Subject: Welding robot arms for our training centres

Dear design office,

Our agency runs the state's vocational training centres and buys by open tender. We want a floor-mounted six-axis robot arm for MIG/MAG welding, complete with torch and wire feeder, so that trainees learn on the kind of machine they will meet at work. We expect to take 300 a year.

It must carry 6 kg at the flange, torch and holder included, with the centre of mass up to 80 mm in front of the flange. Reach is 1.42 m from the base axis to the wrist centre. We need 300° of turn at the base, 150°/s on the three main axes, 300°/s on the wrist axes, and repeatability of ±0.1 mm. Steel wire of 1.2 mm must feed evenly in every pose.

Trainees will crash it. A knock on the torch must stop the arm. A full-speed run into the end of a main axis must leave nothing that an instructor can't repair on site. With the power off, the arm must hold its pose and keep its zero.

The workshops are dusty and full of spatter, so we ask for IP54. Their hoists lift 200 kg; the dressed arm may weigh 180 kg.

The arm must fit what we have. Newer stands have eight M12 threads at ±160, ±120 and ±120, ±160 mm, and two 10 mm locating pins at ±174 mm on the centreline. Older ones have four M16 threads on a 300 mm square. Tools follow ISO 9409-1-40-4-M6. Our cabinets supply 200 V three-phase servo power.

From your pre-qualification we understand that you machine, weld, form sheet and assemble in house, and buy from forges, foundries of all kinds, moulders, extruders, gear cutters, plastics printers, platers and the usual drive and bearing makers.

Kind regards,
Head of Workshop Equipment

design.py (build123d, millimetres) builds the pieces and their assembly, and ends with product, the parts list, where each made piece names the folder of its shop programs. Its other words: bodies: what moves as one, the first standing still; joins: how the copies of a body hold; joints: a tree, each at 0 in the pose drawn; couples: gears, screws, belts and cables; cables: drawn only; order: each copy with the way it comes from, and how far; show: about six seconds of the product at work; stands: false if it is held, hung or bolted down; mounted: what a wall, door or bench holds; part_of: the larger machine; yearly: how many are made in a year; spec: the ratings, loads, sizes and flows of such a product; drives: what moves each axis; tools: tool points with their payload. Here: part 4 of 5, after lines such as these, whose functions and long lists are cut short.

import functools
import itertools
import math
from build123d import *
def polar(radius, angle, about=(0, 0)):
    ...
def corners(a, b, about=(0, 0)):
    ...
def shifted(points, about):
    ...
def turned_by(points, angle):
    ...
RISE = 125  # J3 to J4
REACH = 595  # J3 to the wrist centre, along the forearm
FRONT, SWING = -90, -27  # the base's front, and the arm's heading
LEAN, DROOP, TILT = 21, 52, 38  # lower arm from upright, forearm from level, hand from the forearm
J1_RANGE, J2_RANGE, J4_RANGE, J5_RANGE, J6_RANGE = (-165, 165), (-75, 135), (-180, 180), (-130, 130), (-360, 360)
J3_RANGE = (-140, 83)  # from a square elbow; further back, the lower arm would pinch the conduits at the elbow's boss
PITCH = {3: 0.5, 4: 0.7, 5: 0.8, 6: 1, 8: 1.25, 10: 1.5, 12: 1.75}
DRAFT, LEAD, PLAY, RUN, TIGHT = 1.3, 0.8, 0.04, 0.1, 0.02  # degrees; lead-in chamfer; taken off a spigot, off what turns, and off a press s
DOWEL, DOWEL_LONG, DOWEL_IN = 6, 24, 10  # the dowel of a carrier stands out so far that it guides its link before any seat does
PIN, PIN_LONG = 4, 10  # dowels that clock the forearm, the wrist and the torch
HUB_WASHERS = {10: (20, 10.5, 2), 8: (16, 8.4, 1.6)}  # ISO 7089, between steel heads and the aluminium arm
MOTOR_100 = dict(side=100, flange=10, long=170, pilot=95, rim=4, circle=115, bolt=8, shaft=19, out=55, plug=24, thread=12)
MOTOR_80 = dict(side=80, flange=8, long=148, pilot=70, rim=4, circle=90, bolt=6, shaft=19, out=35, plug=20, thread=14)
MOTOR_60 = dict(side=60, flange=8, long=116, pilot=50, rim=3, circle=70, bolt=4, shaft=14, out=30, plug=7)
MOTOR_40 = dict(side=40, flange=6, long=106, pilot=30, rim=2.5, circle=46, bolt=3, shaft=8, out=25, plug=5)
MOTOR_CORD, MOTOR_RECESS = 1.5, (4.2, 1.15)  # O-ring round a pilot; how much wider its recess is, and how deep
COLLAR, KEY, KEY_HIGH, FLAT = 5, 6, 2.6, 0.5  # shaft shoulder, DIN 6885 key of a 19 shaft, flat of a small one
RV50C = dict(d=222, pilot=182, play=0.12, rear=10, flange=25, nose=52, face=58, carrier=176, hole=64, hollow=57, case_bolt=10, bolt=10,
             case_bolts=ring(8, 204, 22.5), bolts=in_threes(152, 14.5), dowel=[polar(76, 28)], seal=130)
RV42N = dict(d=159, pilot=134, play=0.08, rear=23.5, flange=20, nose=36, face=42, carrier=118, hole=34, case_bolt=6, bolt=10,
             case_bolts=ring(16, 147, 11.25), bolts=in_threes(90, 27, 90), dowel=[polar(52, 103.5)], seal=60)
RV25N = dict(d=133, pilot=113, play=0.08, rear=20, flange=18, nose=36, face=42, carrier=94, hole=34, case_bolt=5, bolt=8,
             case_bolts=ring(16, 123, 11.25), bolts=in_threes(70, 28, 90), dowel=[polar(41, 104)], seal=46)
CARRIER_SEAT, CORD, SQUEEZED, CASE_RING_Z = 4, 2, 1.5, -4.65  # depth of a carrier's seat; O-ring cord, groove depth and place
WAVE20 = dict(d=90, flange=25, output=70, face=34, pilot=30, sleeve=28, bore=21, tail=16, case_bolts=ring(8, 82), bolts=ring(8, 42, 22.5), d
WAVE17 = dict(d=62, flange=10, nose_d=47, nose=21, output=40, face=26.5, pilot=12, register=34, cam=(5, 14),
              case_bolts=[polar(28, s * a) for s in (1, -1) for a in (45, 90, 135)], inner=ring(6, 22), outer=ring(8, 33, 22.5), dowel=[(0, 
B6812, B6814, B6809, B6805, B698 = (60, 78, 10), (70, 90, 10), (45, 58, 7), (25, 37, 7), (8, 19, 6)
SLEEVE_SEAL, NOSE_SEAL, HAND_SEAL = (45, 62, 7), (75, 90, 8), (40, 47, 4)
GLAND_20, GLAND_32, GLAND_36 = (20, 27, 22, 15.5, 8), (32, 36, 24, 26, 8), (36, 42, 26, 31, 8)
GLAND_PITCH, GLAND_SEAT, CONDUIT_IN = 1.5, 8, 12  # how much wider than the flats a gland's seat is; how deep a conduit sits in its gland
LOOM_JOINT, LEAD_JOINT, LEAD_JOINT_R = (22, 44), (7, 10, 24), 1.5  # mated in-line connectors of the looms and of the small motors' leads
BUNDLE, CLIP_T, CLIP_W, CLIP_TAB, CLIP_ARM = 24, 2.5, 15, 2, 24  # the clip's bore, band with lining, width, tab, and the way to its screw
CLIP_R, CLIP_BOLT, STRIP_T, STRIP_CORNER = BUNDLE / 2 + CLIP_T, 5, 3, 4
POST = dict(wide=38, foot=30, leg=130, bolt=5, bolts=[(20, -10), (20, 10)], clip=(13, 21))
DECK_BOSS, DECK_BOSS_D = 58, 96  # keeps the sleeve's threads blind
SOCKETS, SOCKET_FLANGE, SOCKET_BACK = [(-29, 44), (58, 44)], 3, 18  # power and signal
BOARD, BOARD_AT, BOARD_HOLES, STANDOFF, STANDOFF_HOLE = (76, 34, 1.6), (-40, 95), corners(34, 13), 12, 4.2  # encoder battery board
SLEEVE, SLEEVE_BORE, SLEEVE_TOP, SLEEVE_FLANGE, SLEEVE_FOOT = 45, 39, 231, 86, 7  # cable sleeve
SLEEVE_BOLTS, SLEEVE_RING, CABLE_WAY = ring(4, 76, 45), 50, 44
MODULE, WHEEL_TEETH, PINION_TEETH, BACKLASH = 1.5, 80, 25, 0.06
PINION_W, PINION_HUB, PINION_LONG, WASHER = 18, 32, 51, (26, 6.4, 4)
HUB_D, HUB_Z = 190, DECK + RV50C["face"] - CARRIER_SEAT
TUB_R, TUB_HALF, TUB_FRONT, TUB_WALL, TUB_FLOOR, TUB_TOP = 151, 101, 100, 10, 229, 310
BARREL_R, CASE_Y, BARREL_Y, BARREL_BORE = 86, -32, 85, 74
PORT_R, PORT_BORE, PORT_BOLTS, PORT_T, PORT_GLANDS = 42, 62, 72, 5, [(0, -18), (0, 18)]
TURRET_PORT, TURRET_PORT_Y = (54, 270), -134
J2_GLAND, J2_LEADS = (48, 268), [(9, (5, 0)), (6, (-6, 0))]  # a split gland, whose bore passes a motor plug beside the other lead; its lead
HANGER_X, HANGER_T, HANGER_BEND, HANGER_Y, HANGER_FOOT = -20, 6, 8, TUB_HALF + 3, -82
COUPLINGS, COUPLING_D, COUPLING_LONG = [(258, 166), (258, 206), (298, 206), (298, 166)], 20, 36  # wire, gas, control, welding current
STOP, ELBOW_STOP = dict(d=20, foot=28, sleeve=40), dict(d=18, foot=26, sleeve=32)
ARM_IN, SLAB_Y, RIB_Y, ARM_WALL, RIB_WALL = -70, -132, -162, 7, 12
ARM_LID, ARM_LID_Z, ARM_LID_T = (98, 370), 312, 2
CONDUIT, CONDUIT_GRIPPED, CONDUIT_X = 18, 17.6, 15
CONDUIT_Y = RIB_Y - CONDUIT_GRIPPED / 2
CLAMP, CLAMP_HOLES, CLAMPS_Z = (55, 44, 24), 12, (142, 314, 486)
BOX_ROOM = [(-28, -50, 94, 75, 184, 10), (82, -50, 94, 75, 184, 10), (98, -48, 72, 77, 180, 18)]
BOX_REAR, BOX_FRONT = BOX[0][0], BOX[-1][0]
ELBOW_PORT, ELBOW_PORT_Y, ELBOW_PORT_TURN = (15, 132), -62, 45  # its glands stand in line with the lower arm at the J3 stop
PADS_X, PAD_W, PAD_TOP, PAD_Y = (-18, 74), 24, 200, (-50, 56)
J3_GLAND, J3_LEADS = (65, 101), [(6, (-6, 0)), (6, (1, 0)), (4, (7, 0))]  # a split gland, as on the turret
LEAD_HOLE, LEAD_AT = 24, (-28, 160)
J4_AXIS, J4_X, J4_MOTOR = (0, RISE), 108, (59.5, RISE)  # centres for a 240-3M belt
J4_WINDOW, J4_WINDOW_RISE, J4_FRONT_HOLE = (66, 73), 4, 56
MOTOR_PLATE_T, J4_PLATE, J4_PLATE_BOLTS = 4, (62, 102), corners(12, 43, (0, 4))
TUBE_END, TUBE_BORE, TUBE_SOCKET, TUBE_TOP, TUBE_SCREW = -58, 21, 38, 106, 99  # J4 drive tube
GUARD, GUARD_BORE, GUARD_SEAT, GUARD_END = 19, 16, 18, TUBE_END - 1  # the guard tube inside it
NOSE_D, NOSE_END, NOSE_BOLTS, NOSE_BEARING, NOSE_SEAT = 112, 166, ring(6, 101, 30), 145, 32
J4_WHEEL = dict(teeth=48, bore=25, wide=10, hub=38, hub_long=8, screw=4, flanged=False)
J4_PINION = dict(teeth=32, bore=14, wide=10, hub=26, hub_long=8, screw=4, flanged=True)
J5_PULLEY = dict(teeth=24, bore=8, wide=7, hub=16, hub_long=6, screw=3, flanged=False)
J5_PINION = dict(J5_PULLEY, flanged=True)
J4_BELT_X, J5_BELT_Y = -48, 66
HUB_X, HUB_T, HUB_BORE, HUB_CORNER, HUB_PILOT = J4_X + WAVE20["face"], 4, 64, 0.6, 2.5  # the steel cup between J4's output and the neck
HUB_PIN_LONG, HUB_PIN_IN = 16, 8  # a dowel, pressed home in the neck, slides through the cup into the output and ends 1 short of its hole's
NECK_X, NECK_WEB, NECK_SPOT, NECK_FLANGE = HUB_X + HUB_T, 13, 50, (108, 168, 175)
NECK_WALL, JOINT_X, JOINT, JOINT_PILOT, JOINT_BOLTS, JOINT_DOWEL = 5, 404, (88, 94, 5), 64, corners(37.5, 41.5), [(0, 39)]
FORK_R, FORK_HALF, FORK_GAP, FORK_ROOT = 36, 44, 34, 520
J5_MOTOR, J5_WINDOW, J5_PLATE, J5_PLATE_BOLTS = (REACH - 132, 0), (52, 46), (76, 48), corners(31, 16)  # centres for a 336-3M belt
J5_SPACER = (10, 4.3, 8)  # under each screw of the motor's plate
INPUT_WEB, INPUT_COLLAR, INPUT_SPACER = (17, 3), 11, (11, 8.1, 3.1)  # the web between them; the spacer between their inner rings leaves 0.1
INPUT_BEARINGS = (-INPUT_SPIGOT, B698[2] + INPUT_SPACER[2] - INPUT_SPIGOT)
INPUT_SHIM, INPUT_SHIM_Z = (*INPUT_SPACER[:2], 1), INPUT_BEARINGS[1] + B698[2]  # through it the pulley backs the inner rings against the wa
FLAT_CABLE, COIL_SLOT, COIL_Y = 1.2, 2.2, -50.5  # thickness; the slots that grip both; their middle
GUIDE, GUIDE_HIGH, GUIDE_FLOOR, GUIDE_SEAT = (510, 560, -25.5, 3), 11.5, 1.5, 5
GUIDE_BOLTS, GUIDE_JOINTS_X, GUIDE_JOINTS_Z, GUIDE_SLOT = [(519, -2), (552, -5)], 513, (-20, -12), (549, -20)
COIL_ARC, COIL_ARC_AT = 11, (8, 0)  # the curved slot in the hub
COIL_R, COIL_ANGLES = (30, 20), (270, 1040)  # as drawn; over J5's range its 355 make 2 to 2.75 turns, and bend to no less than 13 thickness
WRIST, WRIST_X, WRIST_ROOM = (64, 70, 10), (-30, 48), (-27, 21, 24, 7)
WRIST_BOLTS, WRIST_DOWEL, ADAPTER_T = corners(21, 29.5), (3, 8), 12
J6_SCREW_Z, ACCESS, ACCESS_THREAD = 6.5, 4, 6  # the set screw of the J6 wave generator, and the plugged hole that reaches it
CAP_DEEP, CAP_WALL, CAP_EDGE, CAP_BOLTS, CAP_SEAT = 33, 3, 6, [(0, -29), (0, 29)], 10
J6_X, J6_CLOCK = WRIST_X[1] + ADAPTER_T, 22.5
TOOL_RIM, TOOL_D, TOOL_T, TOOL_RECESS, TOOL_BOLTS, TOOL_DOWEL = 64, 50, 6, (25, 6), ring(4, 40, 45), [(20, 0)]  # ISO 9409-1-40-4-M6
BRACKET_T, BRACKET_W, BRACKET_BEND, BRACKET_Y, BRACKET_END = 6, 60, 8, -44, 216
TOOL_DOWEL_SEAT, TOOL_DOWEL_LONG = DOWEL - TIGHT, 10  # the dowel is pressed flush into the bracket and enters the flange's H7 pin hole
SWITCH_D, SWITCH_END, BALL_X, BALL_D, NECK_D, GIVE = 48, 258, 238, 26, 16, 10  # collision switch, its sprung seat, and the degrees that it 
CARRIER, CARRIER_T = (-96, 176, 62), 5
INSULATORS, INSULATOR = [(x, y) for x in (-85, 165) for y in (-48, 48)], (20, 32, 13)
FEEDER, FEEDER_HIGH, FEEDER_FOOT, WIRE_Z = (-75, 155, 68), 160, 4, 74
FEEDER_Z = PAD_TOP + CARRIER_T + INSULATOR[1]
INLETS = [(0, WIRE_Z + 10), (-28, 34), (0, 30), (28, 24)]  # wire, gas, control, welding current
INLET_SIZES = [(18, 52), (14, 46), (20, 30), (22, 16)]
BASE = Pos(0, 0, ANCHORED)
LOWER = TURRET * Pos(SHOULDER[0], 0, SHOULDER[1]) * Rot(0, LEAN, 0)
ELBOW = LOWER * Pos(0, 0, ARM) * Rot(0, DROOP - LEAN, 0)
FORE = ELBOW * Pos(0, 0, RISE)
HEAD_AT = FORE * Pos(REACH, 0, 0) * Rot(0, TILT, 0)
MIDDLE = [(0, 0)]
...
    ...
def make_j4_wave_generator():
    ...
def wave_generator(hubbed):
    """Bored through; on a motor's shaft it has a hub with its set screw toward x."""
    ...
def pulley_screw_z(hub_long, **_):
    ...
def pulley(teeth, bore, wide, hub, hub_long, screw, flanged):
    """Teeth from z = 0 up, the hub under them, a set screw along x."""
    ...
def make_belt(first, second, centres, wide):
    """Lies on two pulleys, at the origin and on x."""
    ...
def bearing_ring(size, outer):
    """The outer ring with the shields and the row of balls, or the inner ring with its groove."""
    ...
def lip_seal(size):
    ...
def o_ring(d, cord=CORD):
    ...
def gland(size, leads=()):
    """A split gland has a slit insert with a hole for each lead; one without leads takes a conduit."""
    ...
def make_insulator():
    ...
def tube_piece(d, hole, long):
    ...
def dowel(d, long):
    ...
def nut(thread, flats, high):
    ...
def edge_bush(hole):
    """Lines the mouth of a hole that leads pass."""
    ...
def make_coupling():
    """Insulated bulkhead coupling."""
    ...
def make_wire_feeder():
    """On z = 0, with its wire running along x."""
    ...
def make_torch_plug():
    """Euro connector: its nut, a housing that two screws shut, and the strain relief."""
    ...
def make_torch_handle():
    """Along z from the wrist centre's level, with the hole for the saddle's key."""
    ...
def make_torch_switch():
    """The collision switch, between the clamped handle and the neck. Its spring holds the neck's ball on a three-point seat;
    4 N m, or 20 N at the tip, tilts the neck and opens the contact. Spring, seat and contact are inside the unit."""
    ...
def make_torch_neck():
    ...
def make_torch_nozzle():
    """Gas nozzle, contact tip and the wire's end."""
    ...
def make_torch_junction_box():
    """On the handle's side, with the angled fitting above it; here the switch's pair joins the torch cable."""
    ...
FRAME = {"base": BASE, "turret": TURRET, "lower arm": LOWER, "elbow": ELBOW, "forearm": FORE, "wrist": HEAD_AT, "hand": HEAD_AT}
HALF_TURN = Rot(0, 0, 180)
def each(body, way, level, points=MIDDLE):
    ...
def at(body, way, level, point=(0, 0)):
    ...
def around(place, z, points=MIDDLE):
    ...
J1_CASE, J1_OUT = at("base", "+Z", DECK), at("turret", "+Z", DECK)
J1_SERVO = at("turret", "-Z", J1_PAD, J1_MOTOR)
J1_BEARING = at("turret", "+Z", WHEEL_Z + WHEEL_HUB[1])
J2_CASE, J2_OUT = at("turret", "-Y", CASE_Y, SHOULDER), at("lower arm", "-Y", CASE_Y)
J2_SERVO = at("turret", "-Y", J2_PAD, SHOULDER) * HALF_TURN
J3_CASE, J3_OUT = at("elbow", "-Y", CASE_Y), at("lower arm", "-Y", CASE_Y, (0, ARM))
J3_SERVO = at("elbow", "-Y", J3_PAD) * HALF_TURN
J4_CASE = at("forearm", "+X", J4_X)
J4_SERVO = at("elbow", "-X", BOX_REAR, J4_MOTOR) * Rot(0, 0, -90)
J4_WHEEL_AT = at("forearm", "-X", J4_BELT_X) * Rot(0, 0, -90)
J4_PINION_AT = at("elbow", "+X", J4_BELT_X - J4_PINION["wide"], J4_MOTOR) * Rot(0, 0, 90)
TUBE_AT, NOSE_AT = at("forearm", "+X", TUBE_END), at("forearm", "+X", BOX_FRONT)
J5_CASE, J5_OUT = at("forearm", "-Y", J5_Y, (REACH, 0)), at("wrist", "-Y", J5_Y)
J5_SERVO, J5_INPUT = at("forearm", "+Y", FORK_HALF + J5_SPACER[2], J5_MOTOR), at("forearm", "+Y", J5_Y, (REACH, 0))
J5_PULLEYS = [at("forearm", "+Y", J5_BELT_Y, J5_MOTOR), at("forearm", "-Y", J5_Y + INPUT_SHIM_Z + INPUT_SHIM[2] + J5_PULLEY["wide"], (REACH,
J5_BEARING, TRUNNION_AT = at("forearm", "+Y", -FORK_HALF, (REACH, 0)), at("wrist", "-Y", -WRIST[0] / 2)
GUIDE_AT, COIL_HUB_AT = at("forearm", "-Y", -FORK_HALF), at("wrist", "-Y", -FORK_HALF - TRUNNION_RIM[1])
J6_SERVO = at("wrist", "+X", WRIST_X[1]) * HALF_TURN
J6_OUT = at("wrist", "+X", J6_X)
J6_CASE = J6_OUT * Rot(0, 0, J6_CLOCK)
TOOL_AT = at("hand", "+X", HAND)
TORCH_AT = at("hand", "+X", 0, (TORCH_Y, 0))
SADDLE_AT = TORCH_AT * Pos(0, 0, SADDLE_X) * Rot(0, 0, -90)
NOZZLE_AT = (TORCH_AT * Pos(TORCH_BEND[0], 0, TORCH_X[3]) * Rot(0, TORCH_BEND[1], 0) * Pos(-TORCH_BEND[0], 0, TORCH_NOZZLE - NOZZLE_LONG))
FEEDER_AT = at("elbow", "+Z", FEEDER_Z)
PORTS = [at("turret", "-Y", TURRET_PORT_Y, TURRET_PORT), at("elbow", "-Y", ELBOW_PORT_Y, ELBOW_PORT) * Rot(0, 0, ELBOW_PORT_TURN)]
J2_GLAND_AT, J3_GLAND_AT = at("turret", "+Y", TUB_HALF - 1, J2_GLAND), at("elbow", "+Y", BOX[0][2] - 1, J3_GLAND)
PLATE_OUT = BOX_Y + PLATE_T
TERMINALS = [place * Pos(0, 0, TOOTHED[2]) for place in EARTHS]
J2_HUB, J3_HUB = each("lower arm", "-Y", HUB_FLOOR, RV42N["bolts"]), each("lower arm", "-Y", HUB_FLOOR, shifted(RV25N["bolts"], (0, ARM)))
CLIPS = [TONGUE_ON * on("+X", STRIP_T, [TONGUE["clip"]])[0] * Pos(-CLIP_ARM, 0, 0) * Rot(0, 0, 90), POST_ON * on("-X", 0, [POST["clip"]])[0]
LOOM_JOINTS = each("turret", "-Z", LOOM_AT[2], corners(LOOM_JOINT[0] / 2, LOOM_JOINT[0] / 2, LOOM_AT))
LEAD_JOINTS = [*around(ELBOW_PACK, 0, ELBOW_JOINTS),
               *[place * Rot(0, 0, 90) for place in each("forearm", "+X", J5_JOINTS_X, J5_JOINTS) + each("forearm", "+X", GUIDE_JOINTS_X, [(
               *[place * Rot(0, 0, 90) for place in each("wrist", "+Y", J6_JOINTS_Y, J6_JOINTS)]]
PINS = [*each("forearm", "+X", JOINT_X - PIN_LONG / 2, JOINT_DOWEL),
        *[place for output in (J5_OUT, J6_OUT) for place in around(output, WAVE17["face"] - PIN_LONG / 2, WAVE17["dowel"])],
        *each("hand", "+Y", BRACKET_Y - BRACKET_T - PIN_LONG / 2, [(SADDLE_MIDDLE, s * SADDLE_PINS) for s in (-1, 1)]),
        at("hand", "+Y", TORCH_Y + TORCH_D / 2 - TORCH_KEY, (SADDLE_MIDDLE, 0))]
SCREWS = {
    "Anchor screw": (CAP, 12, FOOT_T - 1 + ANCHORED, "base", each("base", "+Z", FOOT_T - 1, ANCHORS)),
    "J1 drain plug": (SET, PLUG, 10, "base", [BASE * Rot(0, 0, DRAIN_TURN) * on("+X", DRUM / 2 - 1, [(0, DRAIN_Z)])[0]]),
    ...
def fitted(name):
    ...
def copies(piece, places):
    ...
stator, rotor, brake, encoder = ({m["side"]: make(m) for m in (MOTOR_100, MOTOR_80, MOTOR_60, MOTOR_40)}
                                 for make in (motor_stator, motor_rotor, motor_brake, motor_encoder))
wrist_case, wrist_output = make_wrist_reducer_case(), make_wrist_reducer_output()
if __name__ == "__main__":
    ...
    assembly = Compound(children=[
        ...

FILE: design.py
        *copies(make_coupling(), each("turret", "+X", HANGER_X, COUPLINGS)),  # Supply coupling
        *copies(nut(COUPLING_D, 26, 6), each("turret", "-X", HANGER_X - HANGER_T, COUPLINGS)),  # Coupling nut
        J2_CASE * cycloid_case(RV42N),  # J2 reducer case-1
        J2_OUT * cycloid_carrier(RV42N),  # J2 reducer carrier-1
        J2_SERVO * input_gear(MOTOR_100),  # J2 reducer input-1
        J2_CASE * Pos(0, 0, CASE_RING_Z) * o_ring(RV42N["pilot"] - 2 * SQUEEZED),  # J2 case O-ring-1
        J2_OUT * Pos(0, 0, RV42N["face"] - 0.5) * o_ring(RV42N["seal"]),  # J2 carrier O-ring-1
        J2_SERVO * stator[100],  # J2 motor stator-1
        J2_SERVO * rotor[100],  # J2 motor rotor-1
        J2_SERVO * brake[100],  # J2 motor brake-1
        J2_SERVO * encoder[100],  # J2 motor encoder-1
        *copies(o_ring(MOTOR_100["pilot"], MOTOR_CORD), around(J1_SERVO, MOTOR_RECESS[1] / 2) + around(J2_SERVO, MOTOR_RECESS[1] / 2)),  # Large motor O-ring
        LOWER * make_lower_arm(),  # Lower arm-1
        *copies(tube_piece(*HUB_WASHERS[10]), J2_HUB),  # J2 washer
        *copies(tube_piece(*HUB_WASHERS[8]), J3_HUB),  # J3 washer
        at("lower arm", "+Y", ARM_IN, (0, ARM_LID_Z)) * make_arm_lid(),  # Arm lid-1
        *copies(make_conduit_clamp(), each("lower arm", "-Y", RIB_Y, [(0, z) for z in CLAMPS_Z])),  # Conduit clamp
        at("lower arm", "-Y", RIB_Y - CLAMP[2], (0, CLAMPS_Z[1])) * make_conduit_duct(),  # Conduit duct-1
        *copies(dowel(DOWEL, DOWEL_LONG), [place * Pos(*u["dowel"][0], u["face"] - DOWEL_IN) for place, u in ((J1_OUT, RV50C), (J2_OUT, RV42N), (J3_OUT, RV25N))]),  # Carrier dowel
        J3_CASE * cycloid_case(RV25N),  # J3 reducer case-1
        J3_OUT * cycloid_carrier(RV25N),  # J3 reducer carrier-1
        J3_SERVO * input_gear(MOTOR_80),  # J3 reducer input-1
        J3_CASE * Pos(0, 0, CASE_RING_Z) * o_ring(RV25N["pilot"] - 2 * SQUEEZED),  # J3 case O-ring-1
        J3_OUT * Pos(0, 0, RV25N["face"] - 0.5) * o_ring(RV25N["seal"]),  # J3 carrier O-ring-1
        J3_SERVO * stator[80],  # J3 motor stator-1
        J3_SERVO * rotor[80],  # J3 motor rotor-1
        J3_SERVO * brake[80],  # J3 motor brake-1
        J3_SERVO * encoder[80],  # J3 motor encoder-1
        J3_SERVO * Pos(0, 0, MOTOR_RECESS[1] / 2) * o_ring(MOTOR_80["pilot"], MOTOR_CORD),  # J3 motor O-ring-1
        ELBOW * make_elbow_housing(),  # Elbow housing-1
        J3_GLAND_AT * gland(GLAND_32, J3_LEADS),  # J3 lead gland-1
        at("elbow", "-X", BOX_REAR) * HALF_TURN * make_rear_cover(),  # Rear cover-1
        J4_SERVO * stator[60],  # J4 motor stator-1
        J4_SERVO * rotor[60],  # J4 motor rotor-1
        J4_SERVO * brake[60],  # J4 motor brake-1
        J4_SERVO * encoder[60],  # J4 motor encoder-1
        at("elbow", "+X", BOX_REAR - MOTOR_PLATE_T, (J4_MOTOR[0], RISE + J4_WINDOW_RISE)) * make_j4_motor_plate(),  # J4 motor plate-1
        J4_PINION_AT * pulley(**J4_PINION),  # J4 motor pulley-1
        J4_WHEEL_AT * pulley(**J4_WHEEL),  # J4 pulley-1
        at("forearm", "+X", J4_BELT_X - J4_WHEEL["wide"] + 0.5) * make_belt(J4_WHEEL, J4_PINION, J4_MOTOR[0], 9),  # J4 belt-1
        TUBE_AT * make_drive_tube(),  # Drive tube-1
        at("forearm", "+X", 0) * make_tube_shroud(),  # Tube shroud-1
        at("forearm", "+X", BOX_REAR) * bearing_ring(B6805, False),  # Tube bearing inner-1
        at("forearm", "+X", BOX_REAR) * bearing_ring(B6805, True),  # Tube bearing outer-1
        J4_CASE * make_j4_reducer_case(),  # J4 reducer case-1
        J4_CASE * make_j4_reducer_output(),  # J4 reducer output-1
        J4_CASE * make_j4_wave_generator(),  # J4 wave generator-1
        NOSE_AT * make_nose_ring(),  # Nose ring-1
        at("forearm", "+X", HUB_X) * make_nose_hub(),  # Nose hub-1
        at("forearm", "+X", NECK_X + HUB_PIN_IN - HUB_PIN_LONG, *WAVE20["dowel"]) * dowel(PIN, HUB_PIN_LONG),  # Hub dowel-1
        at("forearm", "+X", NOSE_BEARING) * bearing_ring(B6814, False),  # Nose bearing inner-1
        at("forearm", "+X", NOSE_BEARING) * bearing_ring(B6814, True),  # Nose bearing outer-1
        at("forearm", "-X", NOSE_END - 1) * lip_seal(NOSE_SEAL),  # Nose seal-1
        FORE * make_forearm_neck(),  # Forearm neck-1
        at("forearm", "+X", GUARD_END) * make_guard_tube(),  # Guard tube-1
        at("forearm", "-X", GUARD_END) * edge_bush(GUARD_BORE),  # Guard edge bush-1
        at("elbow", "-X", BOX_REAR, LEAD_AT) * edge_bush(LEAD_HOLE),  # Lead edge bush-1
        FORE * make_forearm_fork(),  # Forearm fork-1
        at("forearm", "+Y", FORK_HALF) * make_belt_cover(),  # Belt cover-1
        at("forearm", "-Y", -FORK_HALF) * make_lead_cover(),  # Lead cover-1
        J5_SERVO * stator[40],  # J5 motor stator-1
        J5_SERVO * rotor[40],  # J5 motor rotor-1
        J5_SERVO * brake[40],  # J5 motor brake-1
        J5_SERVO * encoder[40],  # J5 motor encoder-1
        J5_SERVO * make_j5_motor_plate(),  # J5 motor plate-1
        *copies(tube_piece(*J5_SPACER), around(J5_SERVO, -J5_SPACER[2], J5_PLATE_BOLTS)),  # J5 plate spacer
        J5_PULLEYS[0] * pulley(**J5_PINION),  # J5 motor pulley-1
        J5_PULLEYS[1] * pulley(**J5_PULLEY),  # J5 pulley-1
        at("forearm", "+Y", J5_BELT_Y + 0.5, J5_MOTOR) * make_belt(J5_PULLEY, J5_PULLEY, REACH - J5_MOTOR[0], 6),  # J5 belt-1
        J5_CASE * wrist_case,  # J5 reducer case-1
        J5_OUT * wrist_output,  # J5 reducer output-1
        J5_CASE * wave_generator(False),  # J5 wave generator-1
        J5_INPUT * make_input_housing(),  # Input housing-1
        J5_INPUT * make_input_shaft(),  # Input shaft-1
        *copies(bearing_ring(B698, False), [J5_INPUT * Pos(0, 0, z) for z in INPUT_BEARINGS]),  # Input bearing inner
        *copies(bearing_ring(B698, True), [J5_INPUT * Pos(0, 0, z) for z in INPUT_BEARINGS]),  # Input bearing outer
        J5_INPUT * Pos(0, 0, INPUT_BEARINGS[0] + B698[2]) * tube_piece(*INPUT_SPACER),  # Input spacer-1
        J5_INPUT * Pos(0, 0, INPUT_SHIM_Z) * tube_piece(*INPUT_SHIM),  # Input shim-1
        J5_BEARING * bearing_ring(B6809, False),  # J5 bearing inner-1
        J5_BEARING * bearing_ring(B6809, True),  # J5 bearing outer-1
        HEAD_AT * make_wrist_body(),  # Wrist body-1
        TRUNNION_AT * make_trunnion(),  # Trunnion-1
        COIL_HUB_AT * make_coil_hub(),  # Coil hub-1
        GUIDE_AT * make_coil_guide(),  # Coil guide-1
        at("wrist", "-X", WRIST_X[0]) * make_wrist_cap(),  # Wrist cap-1
        at("wrist", "+X", WRIST_X[1]) * make_motor_adapter(),  # Motor adapter-1
        *copies(dowel(*WRIST_DOWEL), each("wrist", "+X", WRIST_X[1] - WRIST_DOWEL[1] / 2, CAP_BOLTS)),  # Adapter dowel
        J6_SERVO * stator[40],  # J6 motor stator-1
        J6_SERVO * rotor[40],  # J6 motor rotor-1
        J6_SERVO * brake[40],  # J6 motor brake-1
        J6_SERVO * encoder[40],  # J6 motor encoder-1
        J6_CASE * wrist_case,  # J6 reducer case-1
        J6_OUT * wrist_output,  # J6 reducer output-1
        J6_OUT * HALF_TURN * wave_generator(True),  # J6 wave generator-1
        J6_CASE * Pos(0, 0, WAVE17["flange"]) * make_hand_collar(),  # Hand collar-1
        at("wrist", "-X", J6_X + WAVE17["face"] - 1) * lip_seal(HAND_SEAL),  # Hand seal-1
        TOOL_AT * make_tool_flange(),  # Tool flange-1
        TOOL_AT * Pos(*TOOL_DOWEL[0], BRACKET_T - TOOL_DOWEL_LONG) * dowel(DOWEL, TOOL_DOWEL_LONG),  # Tool dowel-1
        *copies(dowel(PIN, PIN_LONG), PINS),  # Clocking dowel
        TOOL_AT * make_centring_plug(),  # Centring plug-1
        TOOL_AT * make_torch_bracket(),  # Torch bracket-1
        SADDLE_AT * make_torch_saddle(),  # Torch saddle-1
        SADDLE_AT * HALF_TURN * make_torch_cap(),  # Torch cap-1
        TORCH_AT * make_torch_handle(),  # Torch handle-1
        TORCH_AT * make_torch_neck(),  # Torch neck-1
        NOZZLE_AT * make_torch_nozzle(),  # Torch nozzle-1
        TORCH_AT * make_torch_switch(),  # Torch switch-1
        TORCH_AT * HALF_TURN * make_torch_junction_box(),  # Torch junction box-1
        at("elbow", "+Z", PAD_TOP) * make_feeder_plate(),  # Feeder plate-1
        *copies(make_insulator(), each("elbow", "+Z", PAD_TOP + CARRIER_T, INSULATORS)),  # Insulator
        FEEDER_AT * make_wire_feeder(),  # Wire feeder-1
        at("elbow", "+X", FEEDER[1] + 4, (0, FEEDER_Z + WIRE_Z)) * Rot(0, 0, -90) * make_torch_plug(),  # Torch plug-1
        *fitted("Anchor screw"),  # Anchor screw
        *fitted("J1 drain plug"),  # J1 drain plug
        *fitted("Floor screw"),  # Floor screw
        *fitted("Sleeve screw"),  # Sleeve screw
        *fitted("J1 case screw"),  # J1 case screw
        *fitted("J1 stop screw"),  # J1 stop screw
        *fitted("Plate screw"),  # Plate screw
        *fitted("Earth screw"),  # Earth screw
        *fitted("Socket screw"),  # Socket screw
        *fitted("Board screw"),  # Board screw
        *fitted("Pack screw"),  # Pack screw
        *fitted("Tongue screw"),  # Tongue screw
        *fitted("Tongue clip screw"),  # Tongue clip screw
        *fitted("Post screw"),  # Post screw
        *fitted("Post clip screw"),  # Post clip screw
        *fitted("J1 carrier screw"),  # J1 carrier screw
        *fitted("J1 motor screw"),  # J1 motor screw
        *fitted("J1 fill plug"),  # J1 fill plug
        *fitted("Pinion screw"),  # Pinion screw
        *fitted("Hood screw"),  # Hood screw
        *fitted("Turret port screw"),  # Turret port screw
        *fitted("J2 case screw"),  # J2 case screw
        *fitted("J2 motor screw"),  # J2 motor screw
        *fitted("J2 fill plug"),  # J2 fill plug
        *fitted("Lead bracket screw"),  # Lead bracket screw
        *fitted("J2 sun screw"),  # J2 sun screw
        *fitted("J2 carrier screw"),  # J2 carrier screw
        *fitted("J3 carrier screw"),  # J3 carrier screw
        *fitted("Arm drain plug"),  # Arm drain plug
        *fitted("Arm stop screw"),  # Arm stop screw
        *fitted("Arm lid screw"),  # Arm lid screw
        *fitted("Clamp screw"),  # Clamp screw
        *fitted("Duct screw"),  # Duct screw
        *fitted("J3 case screw"),  # J3 case screw
        *fitted("J3 motor screw"),  # J3 motor screw
        *fitted("J3 fill plug"),  # J3 fill plug
        *fitted("J3 sun screw"),  # J3 sun screw
        *fitted("Elbow port screw"),  # Elbow port screw
        *fitted("J4 case screw"),  # J4 case screw
        *fitted("J4 motor screw"),  # J4 motor screw
        *fitted("J4 plate screw"),  # J4 plate screw
        *fitted("Nose screw"),  # Nose screw
        *fitted("Rear cover screw"),  # Rear cover screw
        *fitted("Tube set screw"),  # Tube set screw
        *fitted("J4 pulley set screw"),  # J4 pulley set screw
        *fitted("J4 motor set screw"),  # J4 motor set screw
        *fitted("Feeder plate screw"),  # Feeder plate screw
        *fitted("Insulator screw"),  # Insulator screw
        *fitted("Feeder screw"),  # Feeder screw
        *fitted("Neck screw"),  # Neck screw
        *fitted("Fork screw"),  # Fork screw
        *fitted("J5 case screw"),  # J5 case screw
        *fitted("J5 motor screw"),  # J5 motor screw
        *fitted("J5 plate screw"),  # J5 plate screw
        *fitted("Belt cover screw"),  # Belt cover screw
        *fitted("Lead cover screw"),  # Lead cover screw
        *fitted("Coil guide screw"),  # Coil guide screw
        *fitted("J5 motor set screw"),  # J5 motor set screw
        *fitted("J5 pulley set screw"),  # J5 pulley set screw
        *fitted("J5 output screw"),  # J5 output screw
        *fitted("Trunnion screw"),  # Trunnion screw
        *fitted("Coil hub screw"),  # Coil hub screw
        *fitted("Wrist cap screw"),  # Wrist cap screw
        *fitted("Adapter screw"),  # Adapter screw
        *fitted("J6 motor screw"),  # J6 motor screw
        *fitted("J6 set screw"),  # J6 set screw
        *fitted("J6 access plug"),  # J6 access plug
        *fitted("J6 case screw"),  # J6 case screw
        *fitted("Flange screw"),  # Flange screw
        *fitted("Bracket screw"),  # Bracket screw
        *fitted("Saddle screw"),  # Saddle screw
        *fitted("Torch clamp screw"),  # Torch clamp screw
    ])


# ---------------------------------------------------------------- the product

def every(*names):
    """All copies of some screws."""
    return [f"{name}-{k + 1}" for name in names for k in range(len(SCREWS[name][4]))]


def numbered(name, first, last):
    return [f"{name}-{k}" for k in range(first, last + 1)]


def servo(joint):
    return [f"{joint} motor {part}-1" for part in ("stator", "brake", "encoder", "rotor")]


def spot(place, x=0, y=0, z=0):
    return [round(v, 3) for v in (place * Pos(x, y, z)).position]


def way(place, x=0, y=0, z=1):
    return [round(v, 6) for v in ((place * Pos(x, y, z)).position - place.position).normalized()]


BLUE, BLACK, STEEL, BLACKENED, ALUMINIUM = "#16389c paint", "black paint", "steel", "blackened steel", "aluminium"
IRON, CAST, BAR, PLATE, GEAR, SHAFT = "cast iron", "aluminium A356", "aluminium 6061-T6", "mild steel S235", "case-hardening steel 16MnCr5", "steel C45"
# The castings of the arm, the elbow and the forearm come from the foundry solution treated and aged, as A356-T6
MADE = {
    "Base": (IRON, BLUE), "Turret": ("ductile iron", BLUE), "Hood": (CAST, BLUE), "Lower arm": (CAST, BLUE), "Elbow housing": (CAST, BLUE),
    "Rear cover": (CAST, BLUE), "Forearm neck": (CAST, BLUE), "Forearm fork": (CAST, BLUE),
    "Belt cover": (BAR, BLUE), "Lead cover": (BAR, BLUE), "Wrist body": (BAR, BLUE), "Wrist cap": (BAR, BLUE), "Motor adapter": (BAR, BLUE),
    "Nose ring": (BAR, BLUE), "Hand collar": (BAR, BLUE), "Port cover": (BAR, BLUE), "Tool flange": (SHAFT, BLUE),
    "Connector plate": (PLATE, "zinc steel"), "Lead bracket": (PLATE, BLACK), "Arm lid": ("aluminium 5052-H32", BLUE), "Conduit duct": ("aluminium 5052-H32", BLUE),
    "J4 motor plate": (PLATE, "zinc steel"), "J5 motor plate": (PLATE, "zinc steel"), "Feeder plate": (PLATE, "zinc steel"), "Floor plate": (PLATE, "zinc steel"),
    "Torch bracket": ("structural steel S355", "zinc steel"),
    "Centre gear": (GEAR, STEEL), "Pinion": (GEAR, STEEL), "Cable sleeve": (SHAFT, BLACKENED), "Drive tube": (SHAFT, BLACKENED), "Trunnion": (SHAFT, BLACKENED),
    "Stop pin": (SHAFT, BLACKENED), "Elbow stop pin": (SHAFT, BLACKENED), "Centring plug": (SHAFT, BLACKENED), "Guard tube": ("stainless steel 304", STEEL),
    "Conduit clamp": ("acetal (POM)", "black plastic"), "Torch saddle": (BAR, ALUMINIUM), "Torch cap": (BAR, ALUMINIUM), "Battery board": ("FR4", "green plastic"),
    "Harness tongue": (PLATE, "zinc steel"), "Harness post": (PLATE, "zinc steel"), "Nose hub": (GEAR, STEEL), "Input housing": (BAR, ALUMINIUM), "Input shaft": (SHAFT, BLACKENED),
    "Tube shroud": ("PA12", "black plastic"), "Coil guide": ("PA12", "black plastic"), "Coil hub": ("PA12", "black plastic"),
}


def bought(name, grams, finish=STEEL, material="steel", threads=()):
    return {"bought": name, "grams": grams, "finish": finish, "material": material, **({"threads": list(threads)} if threads else {})}


def thread(size, z0, z1, points=MIDDLE, male=False, pitch=None):
    return [{"male": male, "d": size, "pitch": pitch or PITCH[size], "from": [x, y, z0], "to": [x, y, z1]} for x, y in points]

def hub_thread(size, z, hub, bore):
    return [{"male": False, "d": size, "pitch": PITCH[size], "from": [hub / 2, 0, z], "to": [bore / 2 - FLAT, 0, z]}]


def servo_pieces(joint, motor, rating, grams):
    name, small = f"AC servo motor {rating}, 200 V, 3000 rpm rated, 5000 at most, with oil seal, 24 V spring brake and 17-bit absolute encoder", motor["side"] <= 60
    name += ", with moulded-in leads and keyed plugs" * small
    return {f"{joint} motor stator": bought(name, grams[0], BLACK),
            f"{joint} motor rotor": bought(name, grams[1], threads=() if small else thread(6, motor["out"], motor["out"] - 16)),
            f"{joint} motor brake": bought(name, grams[2], BLACK), f"{joint} motor encoder": bought(name, grams[3], "black plastic", "plastic")}


def cycloid_pieces(joint, unit, name, grams):
    return {f"{joint} reducer case": bought(name, grams[0], "blackened steel"), f"{joint} reducer input": bought(name, grams[2]),
            f"{joint} reducer carrier": bought(name, grams[1], threads=thread(unit["bolt"], unit["face"], unit["face"] - 17, unit["bolts"])),
            f"{joint} case O-ring": {"bought": f"ORING {unit['pilot'] - 2 * SQUEEZED:g}x{CORD}"}, f"{joint} carrier O-ring": {"bought": f"ORING {unit['seal']}x{CORD}"}}


def wave_pieces(joint, name, grams, threads, hub=()):
    return {f"{joint} reducer case": bought(name, grams[0]), f"{joint} reducer output": bought(name, grams[1], threads=threads),
            f"{joint} wave generator": bought(name, grams[2], threads=hub)}


def pulley_piece(size, grams):
    name = "timing pulley HTD {teeth}-3M for a {belt} belt, {rims} flanges, bored {bore} H7".format(belt=size["wide"] - 1, rims="with" if size["flanged"] else "without", **size)
    return bought(name, grams, ALUMINIUM, ALUMINIUM, hub_thread(size["screw"], pulley_screw_z(**size), size["hub"], size["bore"]))


def bearing_pieces(piece, name, grams):
    return {f"{piece} inner": bought(name, 0.35 * grams), f"{piece} outer": bought(name, 0.65 * grams)}


def gland_piece(kind, size, grams):
    return bought(f"nylon {kind} M{size[0]} x {GLAND_PITCH}", grams, "black plastic", "PA6", thread(size[0], 0, -size[4], male=True, pitch=GLAND_PITCH))


WRIST_THREADS = thread(4, WAVE17["face"], WAVE17["face"] - 8, WAVE17["inner"]) + thread(3, WAVE17["face"], WAVE17["face"] - 8, WAVE17["outer"])
TORCH_NAME = "robot MIG torch 350 A, air-cooled, with insulated handle and sprung breakaway collision switch"
BOUGHT = {
    **servo_pieces("J1", MOTOR_100, "1.5 kW 4.77 N m", (3000, 1100, 1200, 300)), **servo_pieces("J2", MOTOR_100, "1.5 kW 4.77 N m", (3000, 1100, 1200, 300)),
    **servo_pieces("J3", MOTOR_80, "750 W 2.39 N m", (1700, 600, 650, 150)), **servo_pieces("J4", MOTOR_60, "200 W 0.64 N m", (680, 220, 320, 80)),
    **servo_pieces("J5", MOTOR_40, "100 W 0.32 N m", (320, 90, 160, 50)), **servo_pieces("J6", MOTOR_40, "100 W 0.32 N m", (320, 90, 160, 50)),
    **cycloid_pieces("J1", RV50C, "hollow cycloidal reducer size 50C, 32.54:1, 490 N m, with main bearings and lip seal", (6000, 7700, 900)),
    **cycloid_pieces("J2", RV42N, "cycloidal reducer size 42N, 105:1, 412 N m, with main bearings and lip seal", (2700, 3350, 250)),
    **cycloid_pieces("J3", RV25N, "cycloidal reducer size 25N, 107.66:1, 245 N m, with main bearings and lip seal", (1650, 2000, 150)),
    **wave_pieces("J4", "hollow strain wave reducer size 20, 50:1, 25 N m, with crossed roller bearing", (600, 520, 230), thread(4, WAVE20["face"], WAVE20["face"] - 9, WAVE20["bolts"])),
    **wave_pieces("J5", "flat strain wave reducer size 17, 80:1, 15 N m, with crossed roller bearing and output lip seal", (240, 140, 60), WRIST_THREADS),
    **wave_pieces("J6", "flat strain wave reducer size 17, 50:1, 11 N m, with crossed roller bearing", (240, 140, 80), WRIST_THREADS,
                  hub_thread(3, J6_SCREW_Z - ADAPTER_T, 16 - RUN, MOTOR_40["shaft"])),
    **bearing_pieces("J1 bearing", "ball bearing 6812", 105), **bearing_pieces("Nose bearing", "ball bearing 6814-2RS", 135),
    **bearing_pieces("J5 bearing", "ball bearing 6809-2RS", 40), **bearing_pieces("Tube bearing", "ball bearing 6805-2RS", 22),
    **bearing_pieces("Input bearing", "ball bearing 698-2RS", 7), "Input spacer": bought("bearing spacer ring 8 x 11 x 3.1", 1),
    "Input shim": bought("steel shim ring 8 x 11 x 1", 0.3),
    "J5 plate spacer": bought("steel spacer 4.3 x 10 x 8", 4, "zinc steel"), "V-ring": bought("V-ring seal V-325L, for 310 to 335", 40, "black rubber", "rubber NBR"),
    **{piece: bought("lip seal {} x {} x {}".format(*size), grams, "black rubber", "rubber NBR")
       for piece, size, grams in (("Sleeve seal", SLEEVE_SEAL, 16), ("Nose seal", NOSE_SEAL, 25), ("Hand seal", HAND_SEAL, 4))},
    "Sleeve O-ring": {"bought": f"ORING {SLEEVE_RING}x{CORD}"},
    "Large motor O-ring": {"bought": f"ORING {MOTOR_100['pilot']}x{MOTOR_CORD}"}, "J3 motor O-ring": {"bought": f"ORING {MOTOR_80['pilot']}x{MOTOR_CORD}"},
    "J4 belt": bought("toothed belt HTD 240-3M-9", 6, "black rubber", "rubber CR"), "J5 belt": bought("toothed belt HTD 336-3M-6", 6, "black rubber", "rubber CR"),
    "J4 pulley": pulley_piece(J4_WHEEL, 48), "J4 motor pulley": pulley_piece(J4_PINION, 26), "J5 pulley": pulley_piece(J5_PULLEY, 9), "J5 motor pulley": pulley_piece(J5_PINION, 11),
    "Conduit gland": gland_piece("conduit gland", GLAND_20, 14), "J2 lead gland": gland_piece("split gland", GLAND_36, 36), "J3 lead gland": gland_piece("split gland", GLAND_32, 28),
    "Power socket": bought("heavy-duty bulkhead socket size 16B, 400 V, with modules of 8 x 40 A, 8 x 16 A and 17 x 10 A and two earth terminals", 320, "#8a8f96 paint", ALUMINIUM),
    "Signal socket": bought("keyed round flange socket size 28, 48 poles, 250 V 5 A, with cable clamp", 130, "#5a5f45 paint", ALUMINIUM),
    "Loom connector": bought("keyed round in-line connector pair, 250 V, with 8 poles of 16 A or 22 of 5 A", 35, "black plastic", "PA6"),
    "Lead connector": bought("keyed and latched in-line connector pair, 8 poles, 250 V 5 A", 3, "black plastic", "PA6"),
    "Harness clip": bought("rubber-lined P-clip DIN 3016, 24 x 15", 14, "zinc steel"),
    "Loom tie": bought("nylon cable tie 4.8 x 250", 1.5, "black plastic", "PA6"),
    **{name: bought("nylon cable tie 4.8 x 200", 1.2, "black plastic", "PA6") for name in ("Shroud tie", "Elbow tie")},
    **{piece: bought("polyurethane buffer sleeve {sleeve} x {d}, 92 Shore A".format(**stop), grams, "black rubber", "TPU")
       for piece, stop, grams in (("Stop sleeve", STOP, 38), ("Elbow stop sleeve", ELBOW_STOP, 22))},
    "Earth terminal": bought("crimp ring terminal M5, 4 mm2", 2, "brass", "copper"), "Earth nut": {"bought": "ISO4032 M5"},
    "Earth washer": bought("toothed lock washer DIN 6798 A 5.3", 0.3, "zinc steel"),
    "Insulator": bought("polyester stand-off insulator 20 x 32 with two brass inserts M6", 24, "black plastic", "bakelite",
                        thread(6, 0, INSULATOR[2]) + thread(6, INSULATOR[1], INSULATOR[1] - INSULATOR[2])),
    "J2 washer": {"bought": "ISO7089 M10"}, "J3 washer": {"bought": "ISO7089 M8"},
    "Guard edge bush": bought("slit nylon edge bush for a 16 hole", 0.5, "black plastic", "PA6"),
    "Lead edge bush": bought("ribbed nylon edge bush for a 24 hole", 1, "black plastic", "PA6"),
    "Sleeve edge bush": bought(f"slit nylon edge bush for a {SLEEVE_BORE} hole", 1.5, "black plastic", "PA6"),
    "Deck edge bush": bought(f"slit nylon edge bush for a {CABLE_WAY} hole", 1.5, "black plastic", "PA6"),
    "Supply coupling": bought("insulated bulkhead coupling M20 x 1.5", 90, "black plastic", "brass", thread(COUPLING_D, 0, -20, male=True, pitch=1.5)),
    "Coupling nut": bought("lock nut M20 x 1.5", 4, "black plastic", "PA6", thread(COUPLING_D, 0, 6, pitch=1.5)),
    "Battery pack": bought("lithium battery pack 3.6 V 2.4 Ah, two ER14250 shut in a plastic case, with fuse and blocking diodes", 30, "black plastic", "plastic"),
    "Board standoff": {"bought": f"STANDOFF M3x{STANDOFF}"}, "Pinion washer": bought("hardened shaft end washer {1} x {0} x {2}, 45 HRC".format(*WASHER), 16),
    "Carrier dowel": {"bought": f"ISO2338 {DOWEL}x{DOWEL_LONG}"}, "Tool dowel": {"bought": f"ISO2338 {DOWEL}x{TOOL_DOWEL_LONG}"}, "Adapter dowel": {"bought": "ISO2338 {}x{}".format(*WRIST_DOWEL)},
    "Clocking dowel": {"bought": f"ISO2338 {PIN}x{PIN_LONG}"}, "Hub dowel": {"bought": f"ISO2338 {PIN}x{HUB_PIN_LONG}"},
    "Wire feeder": bought("robot wire feeder, four rolls, 24 V 80 W, with gas valve", 5600, "#2b2b2e paint", threads=[{"male": False, "d": 33, "pitch": 2, "from": [FEEDER[1] + 4, 0, WIRE_Z], "to": [FEEDER[1] - 10, 0, WIRE_Z]}]),
    "Torch plug": bought("Euro central plug with strain relief, 350 A", 450, "black plastic", "plastic", thread(33, 0, -12, male=True, pitch=2)),
    "Torch handle": bought(TORCH_NAME, 450, "#3a3d44 plastic", "plastic"), "Torch neck": bought(TORCH_NAME, 200, "blackened steel", "brass"),
    "Torch nozzle": bought(TORCH_NAME, 110, "copper", "copper"), "Torch switch": bought(TORCH_NAME, 180, ALUMINIUM, ALUMINIUM),
    "Torch junction box": bought(TORCH_NAME, 70, "#8a8f96 plastic", "plastic"),
    **{name: {"bought": f"{standard} M{size}x{long}", "finish": "blackened steel", **({"hosted": True} if name == "Anchor screw" else {})}
       for name, (standard, size, long, _, _) in SCREWS.items()},
}

BODIES = {
    "base": ["Base-1"],
    "turret": ["Turret-1", "Hood-1", "J1 reducer carrier-1", "J1 carrier O-ring-1", "J1 bearing outer-1", "Sleeve seal-1", *servo("J1")[:3], *servo("J2")[:3],
               "Port cover-1", *numbered("Conduit gland", 1, 2), "J2 lead gland-1", "J2 reducer case-1", "J2 case O-ring-1", *numbered("Large motor O-ring", 1, 2),
               "Carrier dowel-1", *numbered("Loom connector", 1, 4), "Lead bracket-1", *numbered("Supply coupling", 1, 4), *numbered("Coupling nut", 1, 4),
               "Harness post-1", "Harness clip-2", "Loom tie-1"],
    "lower arm": ["Lower arm-1", "Arm lid-1", *numbered("Conduit clamp", 1, 3), "Conduit duct-1", "J2 reducer carrier-1", "J2 carrier O-ring-1",
                  "J3 reducer carrier-1", "J3 carrier O-ring-1", *numbered("Carrier dowel", 2, 3), "Stop pin-2", "Stop sleeve-2", "Elbow stop pin-1", "Elbow stop sleeve-1",
                  *numbered("J2 washer", 1, 9), *numbered("J3 washer", 1, 9)],
    "elbow": ["Elbow housing-1", "Rear cover-1", "Port cover-2", *numbered("Conduit gland", 3, 4), "J3 lead gland-1", "J3 reducer case-1",
              "J3 case O-ring-1", "J3 motor O-ring-1", *servo("J3")[:3], *servo("J4")[:3], "J4 motor plate-1", "J4 belt-1", "Tube bearing outer-1",
              "J4 reducer case-1", "Nose ring-1", "Nose bearing outer-1", "Nose seal-1", "Lead edge bush-1", *numbered("Lead connector", 1, 6), "Tube shroud-1", "Shroud tie-1", "Elbow tie-1",
              "Feeder plate-1", *numbered("Insulator", 1, 4), "Wire feeder-1", "Torch plug-1"],
    "forearm": ["Forearm neck-1", "Forearm fork-1", "Guard tube-1", "Guard edge bush-1", "J4 reducer output-1", "Nose bearing inner-1", "Belt cover-1", "Lead cover-1",
                *servo("J5")[:3], "J5 motor plate-1", "J5 belt-1", "J5 reducer case-1", "J5 bearing outer-1", "Nose hub-1", "Hub dowel-1", "Clocking dowel-1",
                *numbered("J5 plate spacer", 1, 4), "Input housing-1", *numbered("Input bearing outer", 1, 2), *numbered("Lead connector", 7, 10), "Coil guide-1"],
    "wrist": ["Wrist body-1", "Trunnion-1", "Coil hub-1", "Wrist cap-1", "Motor adapter-1", *numbered("Adapter dowel", 1, 2), "J5 reducer output-1", "Clocking dowel-2",
              "J5 bearing inner-1", *servo("J6")[:3], "J6 reducer case-1", "Hand collar-1", "Hand seal-1", *numbered("Lead connector", 11, 12)],
    "hand": ["Tool flange-1", "J6 reducer output-1", "Tool dowel-1", *numbered("Clocking dowel", 3, 6), "Centring plug-1", "Torch bracket-1", "Torch saddle-1", "Torch cap-1",
             "Torch handle-1", "Torch switch-1", "Torch junction box-1"],
    "torch neck": ["Torch neck-1", "Torch nozzle-1"],
    "J1 input": ["J1 reducer input-1", "Centre gear-1", "J1 bearing inner-1"],
    "J1 motor": ["J1 motor rotor-1", "Pinion-1", "Pinion washer-1"],
    "J2 motor": ["J2 motor rotor-1", "J2 reducer input-1"],
    "J3 motor": ["J3 motor rotor-1", "J3 reducer input-1"],
    "J4 input": ["J4 wave generator-1", "Drive tube-1", "Tube bearing inner-1", "J4 pulley-1"],
    "J4 motor": ["J4 motor rotor-1", "J4 motor pulley-1"],
    "J5 input": ["J5 wave generator-1", "Input shaft-1", *numbered("Input bearing inner", 1, 2), "Input spacer-1", "Input shim-1", "J5 pulley-1"],
    "J5 motor": ["J5 motor rotor-1", "J5 motor pulley-1"],
    "J6 motor": ["J6 motor rotor-1", "J6 wave generator-1"],
}


def hinge(name, fixed, moving, place, axis=(0, 0, 1), ends=None, now=0):
    return {"name": name, "type": "hinge", "on": fixed, "moves": moving, "at": spot(place), "axis": way(place, *axis),
            **({"range": [end - now for end in ends]} if ends else {})}


X, Y = (1, 0, 0), (0, 1, 0)
# The controller ends each range; J1 to J3 meet their stops about 2 degrees further on. J6 turns only as far as the torch cable lets it
# in a given pose, and the controller keeps torch and forearm off the base and the table
JOINTS = [
    hinge("J1", "base", "turret", J1_OUT, ends=J1_RANGE, now=SWING - FRONT),
    hinge("J2", "turret", "lower arm", LOWER * Pos(0, CASE_Y, 0), Y, J2_RANGE, LEAN),
    hinge("J3", "lower arm", "elbow", ELBOW * Pos(0, CASE_Y, 0), Y, J3_RANGE, DROOP - LEAN),
    hinge("J4", "elbow", "forearm", FORE * Pos(HUB_X, 0, 0), X, J4_RANGE),
    hinge("J5", "forearm", "wrist", HEAD_AT, Y, J5_RANGE, TILT),
    hinge("J6", "wrist", "hand", TOOL_AT, ends=J6_RANGE),
    hinge("J1 input", "turret", "J1 input", J1_BEARING), hinge("J1 motor", "turret", "J1 motor", J1_SERVO, (0, 0, -1)),
    hinge("J2 motor", "turret", "J2 motor", J2_SERVO, (0, 0, -1)), hinge("J3 motor", "elbow", "J3 motor", J3_SERVO, (0, 0, -1)),
    hinge("J4 input", "elbow", "J4 input", J4_CASE), hinge("J4 motor", "elbow", "J4 motor", J4_SERVO, (0, 0, -1)),
    hinge("J5 input", "forearm", "J5 input", J5_CASE, (0, 0, -1)), hinge("J5 motor", "forearm", "J5 motor", J5_SERVO),
    hinge("J6 motor", "wrist", "J6 motor", J6_SERVO),
    {**hinge("breakaway", "hand", "torch neck", TORCH_AT * Pos(0, 0, BALL_X)), "type": "ball", "range": {move: [-GIVE, GIVE] for move in ("tilt", "lean", "turn")},
     "holds_by": ["Torch neck-1", "Torch switch-1"]},
]
COUPLES = [
    # The J1 motor rides on the carrier, so it sees the reducer's ratio less one
    {"follows": "J1 input", "drive": "J1", "ratio": 31.54, "between": ["J1 reducer input-1", "J1 reducer carrier-1"], "unit": True},
    {"follows": "J1 motor", "drive": "J1 input", "ratio": -WHEEL_TEETH / PINION_TEETH, "between": ["Pinion-1", "Centre gear-1"]},
    {"follows": "J2 motor", "drive": "J2", "ratio": 105, "between": ["J2 reducer input-1", "J2 reducer carrier-1"], "unit": True},
    {"follows": "J3 motor", "drive": "J3", "ratio": -107.66, "between": ["J3 reducer input-1", "J3 reducer carrier-1"], "unit": True},
    {"follows": "J4 input", "drive": "J4", "ratio": -50, "between": ["J4 wave generator-1", "J4 reducer output-1"], "unit": True},
    {"follows": "J4 motor", "drive": "J4 input", "between": ["J4 motor pulley-1", "J4 pulley-1"], "belt": "J4 belt-1"},
    {"follows": "J5 input", "drive": "J5", "ratio": -80, "between": ["J5 wave generator-1", "J5 reducer output-1"], "unit": True},
    {"follows": "J5 motor", "drive": "J5 input", "between": ["J5 motor pulley-1", "J5 pulley-1"], "belt": "J5 belt-1"},
    {"follows": "J6 motor", "drive": "J6", "ratio": -50, "between": ["J6 wave generator-1", "J6 reducer output-1"], "unit": True},
]
# Rated and peak torque: the lesser of the reducer's rating and of the motor's through 80% (cycloidal) or 70% (strain wave)
DRIVES = [{"joint": joint, "by": [f"{joint} motor stator-1", f"{joint} motor rotor-1"], "rated": rated, "peak": peak, "speed": speed, "brake": True}
          for joint, rated, peak, speed in (("J1", 385, 1150, 175), ("J2", 400, 1029, 175), ("J3", 205, 612, 185), ("J4", 25, 56, 330), ("J5", 15, 29, 360), ("J6", 11, 23, 600))]


def cable(d, finish, *stations):
    """Stations are (body, point, heading), in that body's own coordinates. Without a heading, it follows the arc through its neighbours."""
    points, through = [Vector(spot(FRAME[body], *point)) for body, point, _ in stations], []
    for k, (body, point, heading) in enumerate(stations):
        chords = [] if heading else [points[k] - points[k - 1], points[k + 1] - points[k]]
        ahead = way(FRAME[body], *heading) if heading else way(Location(), *sum((chord / chord.length ** 2 for chord in chords), Vector()))
        through.append([body, spot(FRAME[body], *point), ahead])
    return {"d": d, "finish": finish, "through": through}


def via(body, *points):
    return [(body, point, None) for point in points]


def jointed(d, finish, *stations):
    """A cable for each stretch between connectors."""
    return [cable(d, finish, *stretch) for is_cable, stretch in itertools.groupby(stations, bool) if is_cable]


UP, DOWN, FAR, NEAR, AHEAD, BACK = (0, 0, 1), (0, 0, -1), (0, 1, 0), (0, -1, 0), (1, 0, 0), (-1, 0, 0)
POWER, SIGNAL, SHEATH, EARTHING = "#d9661f rubber", "#2f7d3b rubber", "black rubber", "#b5c91f rubber"


def station(body, place, point, heading=UP):
    """A station that is given in the coordinates of a place."""
    local = FRAME[body].inverse() * place
    return body, spot(local, *point), way(local, *heading)


def connector(body, place, long):
    return [station(body, place, (0, 0, 0)), None, station(body, place, (0, 0, long))]


def through_gland(body, place, size, point):
    return [station(body, place, (*point, z)) for z in (-size[4] - 2, size[2])]


def motor_socket(body, place, motor, share):
    """The station in a motor's power or encoder socket."""
    return station(body, place, (motor["side"] / 2 + motor["plug"], 0, -share * motor["long"]), BACK)


def at_terminal(k):
    return station("base", TERMINALS[k], (16, 0, 2.7), BACK)


def behind_socket(socket, pin, heading=NEAR):
    x, z = shifted([pin], SOCKETS[socket])[0]
    return "base", (x, PLATE_OUT - SOCKET_BACK, z), heading


# The bundle's middle in the cellar, from the tongue's clip to the foot of the sleeve: place, heading, and its share of the twist
LOOP = [((60, 54, 29), -35, 0.15), ((112, -15, 22), -90, 0.3), ((55, -85, 19), 180, 0.45), ((0, -39, 19), 90, 0.6)]
LOOSE = 1.2  # between the clips the cables lie so much further apart


def from_socket(socket, pin, d, angle):
    """From a harness socket through the tongue's clip, round the cellar, up the sleeve and through the post's clip. It lies untwisted at J1 = 0."""
    x, y = (0, 0) if angle is None else polar((BUNDLE - d) / 2, angle)
    held, upright = BASE.inverse() * CLIPS[0] * Pos(0, 0, CLIP_R), Rot(0, 0, LOOP[-1][1]) * Rot(0, -90, 0)
    places = [*[(Pos(held.position) * Rot(0, 0, -90) * Pos(side * CLIP_W / 2, 0, 0), 0) for side in (-1, 1)],
              *[(Pos(*point) * Rot(0, 0, heading), share) for point, heading, share in LOOP], (Pos(0, 0, DECK_BOSS) * upright, 0.7), (Pos(0, 0, HUB_Z) * upright, 0.85)]
    return [behind_socket(socket, pin), *[station("base", BASE * place * Rot(FRONT - LOOP[-1][1] + share * (SWING - FRONT), 0, 0), Vector(0, y, -x) * (LOOSE if share else 1), AHEAD)
                                          for place, share in places],
            *[("turret", (x, y, TUB_FLOOR + POST["clip"][1] + side * CLIP_W / 2), UP) for side in (-1, 1)]]


def in_port(port, gland, offset):
    """Through a conduit's gland: out of the turret into the conduit, or out of the conduit into the elbow."""
    point, levels = shifted([offset], PORT_GLANDS[gland])[0], (PORT_T - GLAND_20[4], PORT_T + GLAND_20[2] - CONDUIT_IN)
    body, heading, step = (("turret", UP, 1), ("elbow", DOWN, -1))[port]
    return [station(body, PORTS[port], (*point, z), heading) for z in levels[::step]]


def to_turret_port(joint, gland, side, *way_out):
    """Down through a loom connector to the lower conduit or the upper."""
    return [*connector("turret", LOOM_JOINTS[joint], LOOM_JOINT[1]), *via("turret", *way_out), *in_port(0, gland, side)]


def to_j2(lead, share, loop):
    point = J2_LEADS[lead][1]
    return [*through_gland("turret", J2_GLAND_AT, GLAND_36, point), ("turret", loop, UP), motor_socket("turret", J2_SERVO, MOTOR_100, share)]


def across_elbow(lead, side):
    """From the lower conduit, under the shroud and the J4 encoder, and out through the far wall."""
    point = J3_LEADS[lead][1]
    x, z = shifted([point], J3_GLAND)[0]
    return [*in_port(1, 0, side), ("elbow", (x, 10, z), FAR), *through_gland("elbow", J3_GLAND_AT, GLAND_32, point)]


def to_j3(share, *loop):
    return [*[("elbow", *place) for place in loop], motor_socket("elbow", J3_SERVO, MOTOR_80, share)]


def behind_elbow_port(joint, *way_in):
    """From the upper conduit through one of the six connectors, which can be drawn out of the port once their tie is cut."""
    side = ((0, -4.8), (-4.4, -1.8), (4.4, -1.8), (0, 0), (3, 4), (-3, 4))[joint]
    return [*in_port(1, 1, side), *via("elbow", *way_in), *connector("elbow", LEAD_JOINTS[joint], LEAD_JOINT[2])]


def to_j4(share, *loop):
    outlet = (BOX_REAR + share * MOTOR_60["long"], J4_MOTOR[0] - 0.175 * MOTOR_60["side"], RISE + 34)
    return [*via("elbow", *loop), ("elbow", outlet, FAR)]


def through_j4(k, *loop):
    """Back through the bulkhead, round under the rear cover, and forward through the guard tube and the neck."""
    (inward, aside), (y, z) = corners(2.2, 2.2)[k], LEAD_AT
    turn = math.degrees(math.atan2(RISE - z, -y))
    (u, v), (mid_u, mid_v), (a, b) = turned_by([(-inward, aside), (0, aside), (inward, aside)], turn)
    return [*via("elbow", *loop), *[("elbow", (x, y + u, z + v), BACK) for x in (BOX_ROOM[0][0], BOX_REAR - 14)],
            ("elbow", (-73.5 - inward, y / 2 + mid_u, (z + RISE) / 2 + mid_v), (0, -y, RISE - z)), ("elbow", (TUBE_END + 2, a, RISE + b), AHEAD),
            ("forearm", (NECK_X + NECK_WEB + 4, a, b), AHEAD), ("forearm", (JOINT_X - 10, 2 * a, 2 * b), AHEAD)]


def in_fork(joint, *way_in):
    return [*via("forearm", *way_in), station("forearm", LEAD_JOINTS[joint], (0, 0, 0))]


def to_j5(joint, share):
    """The J5 motor's own lead, from its connector in a half circle to its outlet."""
    start, end = station("forearm", LEAD_JOINTS[joint], (0, 0, LEAD_JOINT[2])), motor_socket("forearm", J5_SERVO, MOTOR_40, share)
    (_, *first), (x, *last) = start[1], end[1]
    radius, middle = math.dist(first, last) / 2, [(a + b) / 2 for a, b in zip(first, last)]
    loop = [(x + radius * out, *[m + (a - m) * aside for a, m in zip(first, middle)]) for aside, out in (polar(1, angle) for angle in (45, 90, 135))]
    return [None, start, ("forearm", (x, *first), AHEAD), *via("forearm", *loop), end]


def round_j5(k, *tail):
    """One of the two flat cables: through the guide's slot, round J5, through the hub's slot and the trunnion, and beside the J6 motor to its connector.
    The coil winds and unwinds like a clock spring as the wrist tilts, and bears no twist."""
    ply, steps, (slot_x, slot_z) = (0.5 - k) * FLAT_CABLE, 12, GUIDE_SLOT
    stations = [station("forearm", LEAD_JOINTS[8 + k], (0, 0, LEAD_JOINT[2])), *[("forearm", (x, COIL_Y, slot_z - ply), AHEAD) for x in (slot_x + 2, GUIDE[1])]]
    for step in range(steps + 1):
        radius, angle = (ends[0] + (ends[1] - ends[0]) * step / steps for ends in (COIL_R, COIL_ANGLES))
        body, about, angle = ("forearm", (REACH, 0), angle) if step <= steps / 2 else ("wrist", (0, 0), angle + TILT)
        (a, b), (da, db) = polar(radius + ply, angle, about), polar(1, angle + 92)
        stations.append((body, (a, COIL_Y, b), (da, 0, db)))
    for angle in (70, 110, 150):
        (a, b), (da, db) = polar(COIL_ARC + ply, angle, COIL_ARC_AT), polar(1, angle + 90)
        stations.append(("wrist", (a, COIL_Y, b), (da, 0, db)))
    return [*stations, *[("wrist", (-2 - ply, y, -1), FAR) for y in (COIL_Y + 6, WRIST_ROOM[0] - 2)], *via("wrist", *tail), station("wrist", LEAD_JOINTS[10 + k], (0, 0, LEAD_JOINT[2]), DOWN)]


def to_j6(k, share, side, *way_in):
    """The J6 motor's own lead, from its connector to one side of its outlet."""
    (x, z), y = side, -(MOTOR_40["side"] + MOTOR_40["plug"]) / 2
    return [station("wrist", LEAD_JOINTS[10 + k], (0, 0, 0), DOWN), *via("wrist", *way_in), ("wrist", (WRIST_X[1] - share * MOTOR_40["long"] + x, y, z), (-x, 0, -z))]


def conduit(gland, side, out, bow):
    """Round under the shoulder, up the lower arm, and in a free bow over the elbow joint.
    The bows are 308 and 340 long; where J3 draws them most, they need 272 and 295 with bends of three diameters."""
    (x, z), (ex, ez) = shifted([PORT_GLANDS[gland]], TURRET_PORT)[0], shifted(turned_by([PORT_GLANDS[gland]], ELBOW_PORT_TURN), ELBOW_PORT)[0]
    mouth = PORT_T + GLAND_20[2]
    return cable(CONDUIT, SHEATH, *[("turret", (x, TURRET_PORT_Y - mouth + deep, z), NEAR) for deep in (CONDUIT_IN, 0)],
                 ("turret", (x + 58, -244 - out / 2, 222 + 16 * gland), (1, -0.25, -0.6)),
                 ("turret", (208 - 8 * gland, -212 - out, 216 + 16 * gland), (1, 0.45, 0.7)), ("lower arm", (80 - 20 * gland, CONDUIT_Y - 6, 0), (-0.3, 0.05, 1)),
                 ("lower arm", (side * CONDUIT_X, CONDUIT_Y, CLAMPS_Z[0] - CLAMP[1] / 2), UP), ("lower arm", (side * CONDUIT_X, CONDUIT_Y, CLAMPS_Z[2] + CLAMP[1] / 2), UP),
                 ("elbow", *bow), *[("elbow", (ex, ELBOW_PORT_Y - mouth + deep, ez), FAR) for deep in (0, CONDUIT_IN)])


def supply_lead(k, d, finish, loop, hang, bend):
    """From the feeder's back, over the elbow, down beside the arm, and in one bend to its coupling on the turret."""
    # It hangs free between its ends and is longest with the arm upright; the stations on elbow and turret only drape it
    (y, z), (x, v), (end_y, end_z) = INLETS[k], hang, COUPLINGS[k]
    return cable(d, finish, ("elbow", (FEEDER[0] + 1 - INLET_SIZES[k][1], y, FEEDER_Z + z), BACK), *[("elbow", *place) for place in loop],
                 ("turret", (x + 8, v, 760), DOWN), ("turret", (x, v + 6, end_z + bend), DOWN), ("turret", (HANGER_X + COUPLING_LONG, end_y, end_z), BACK))
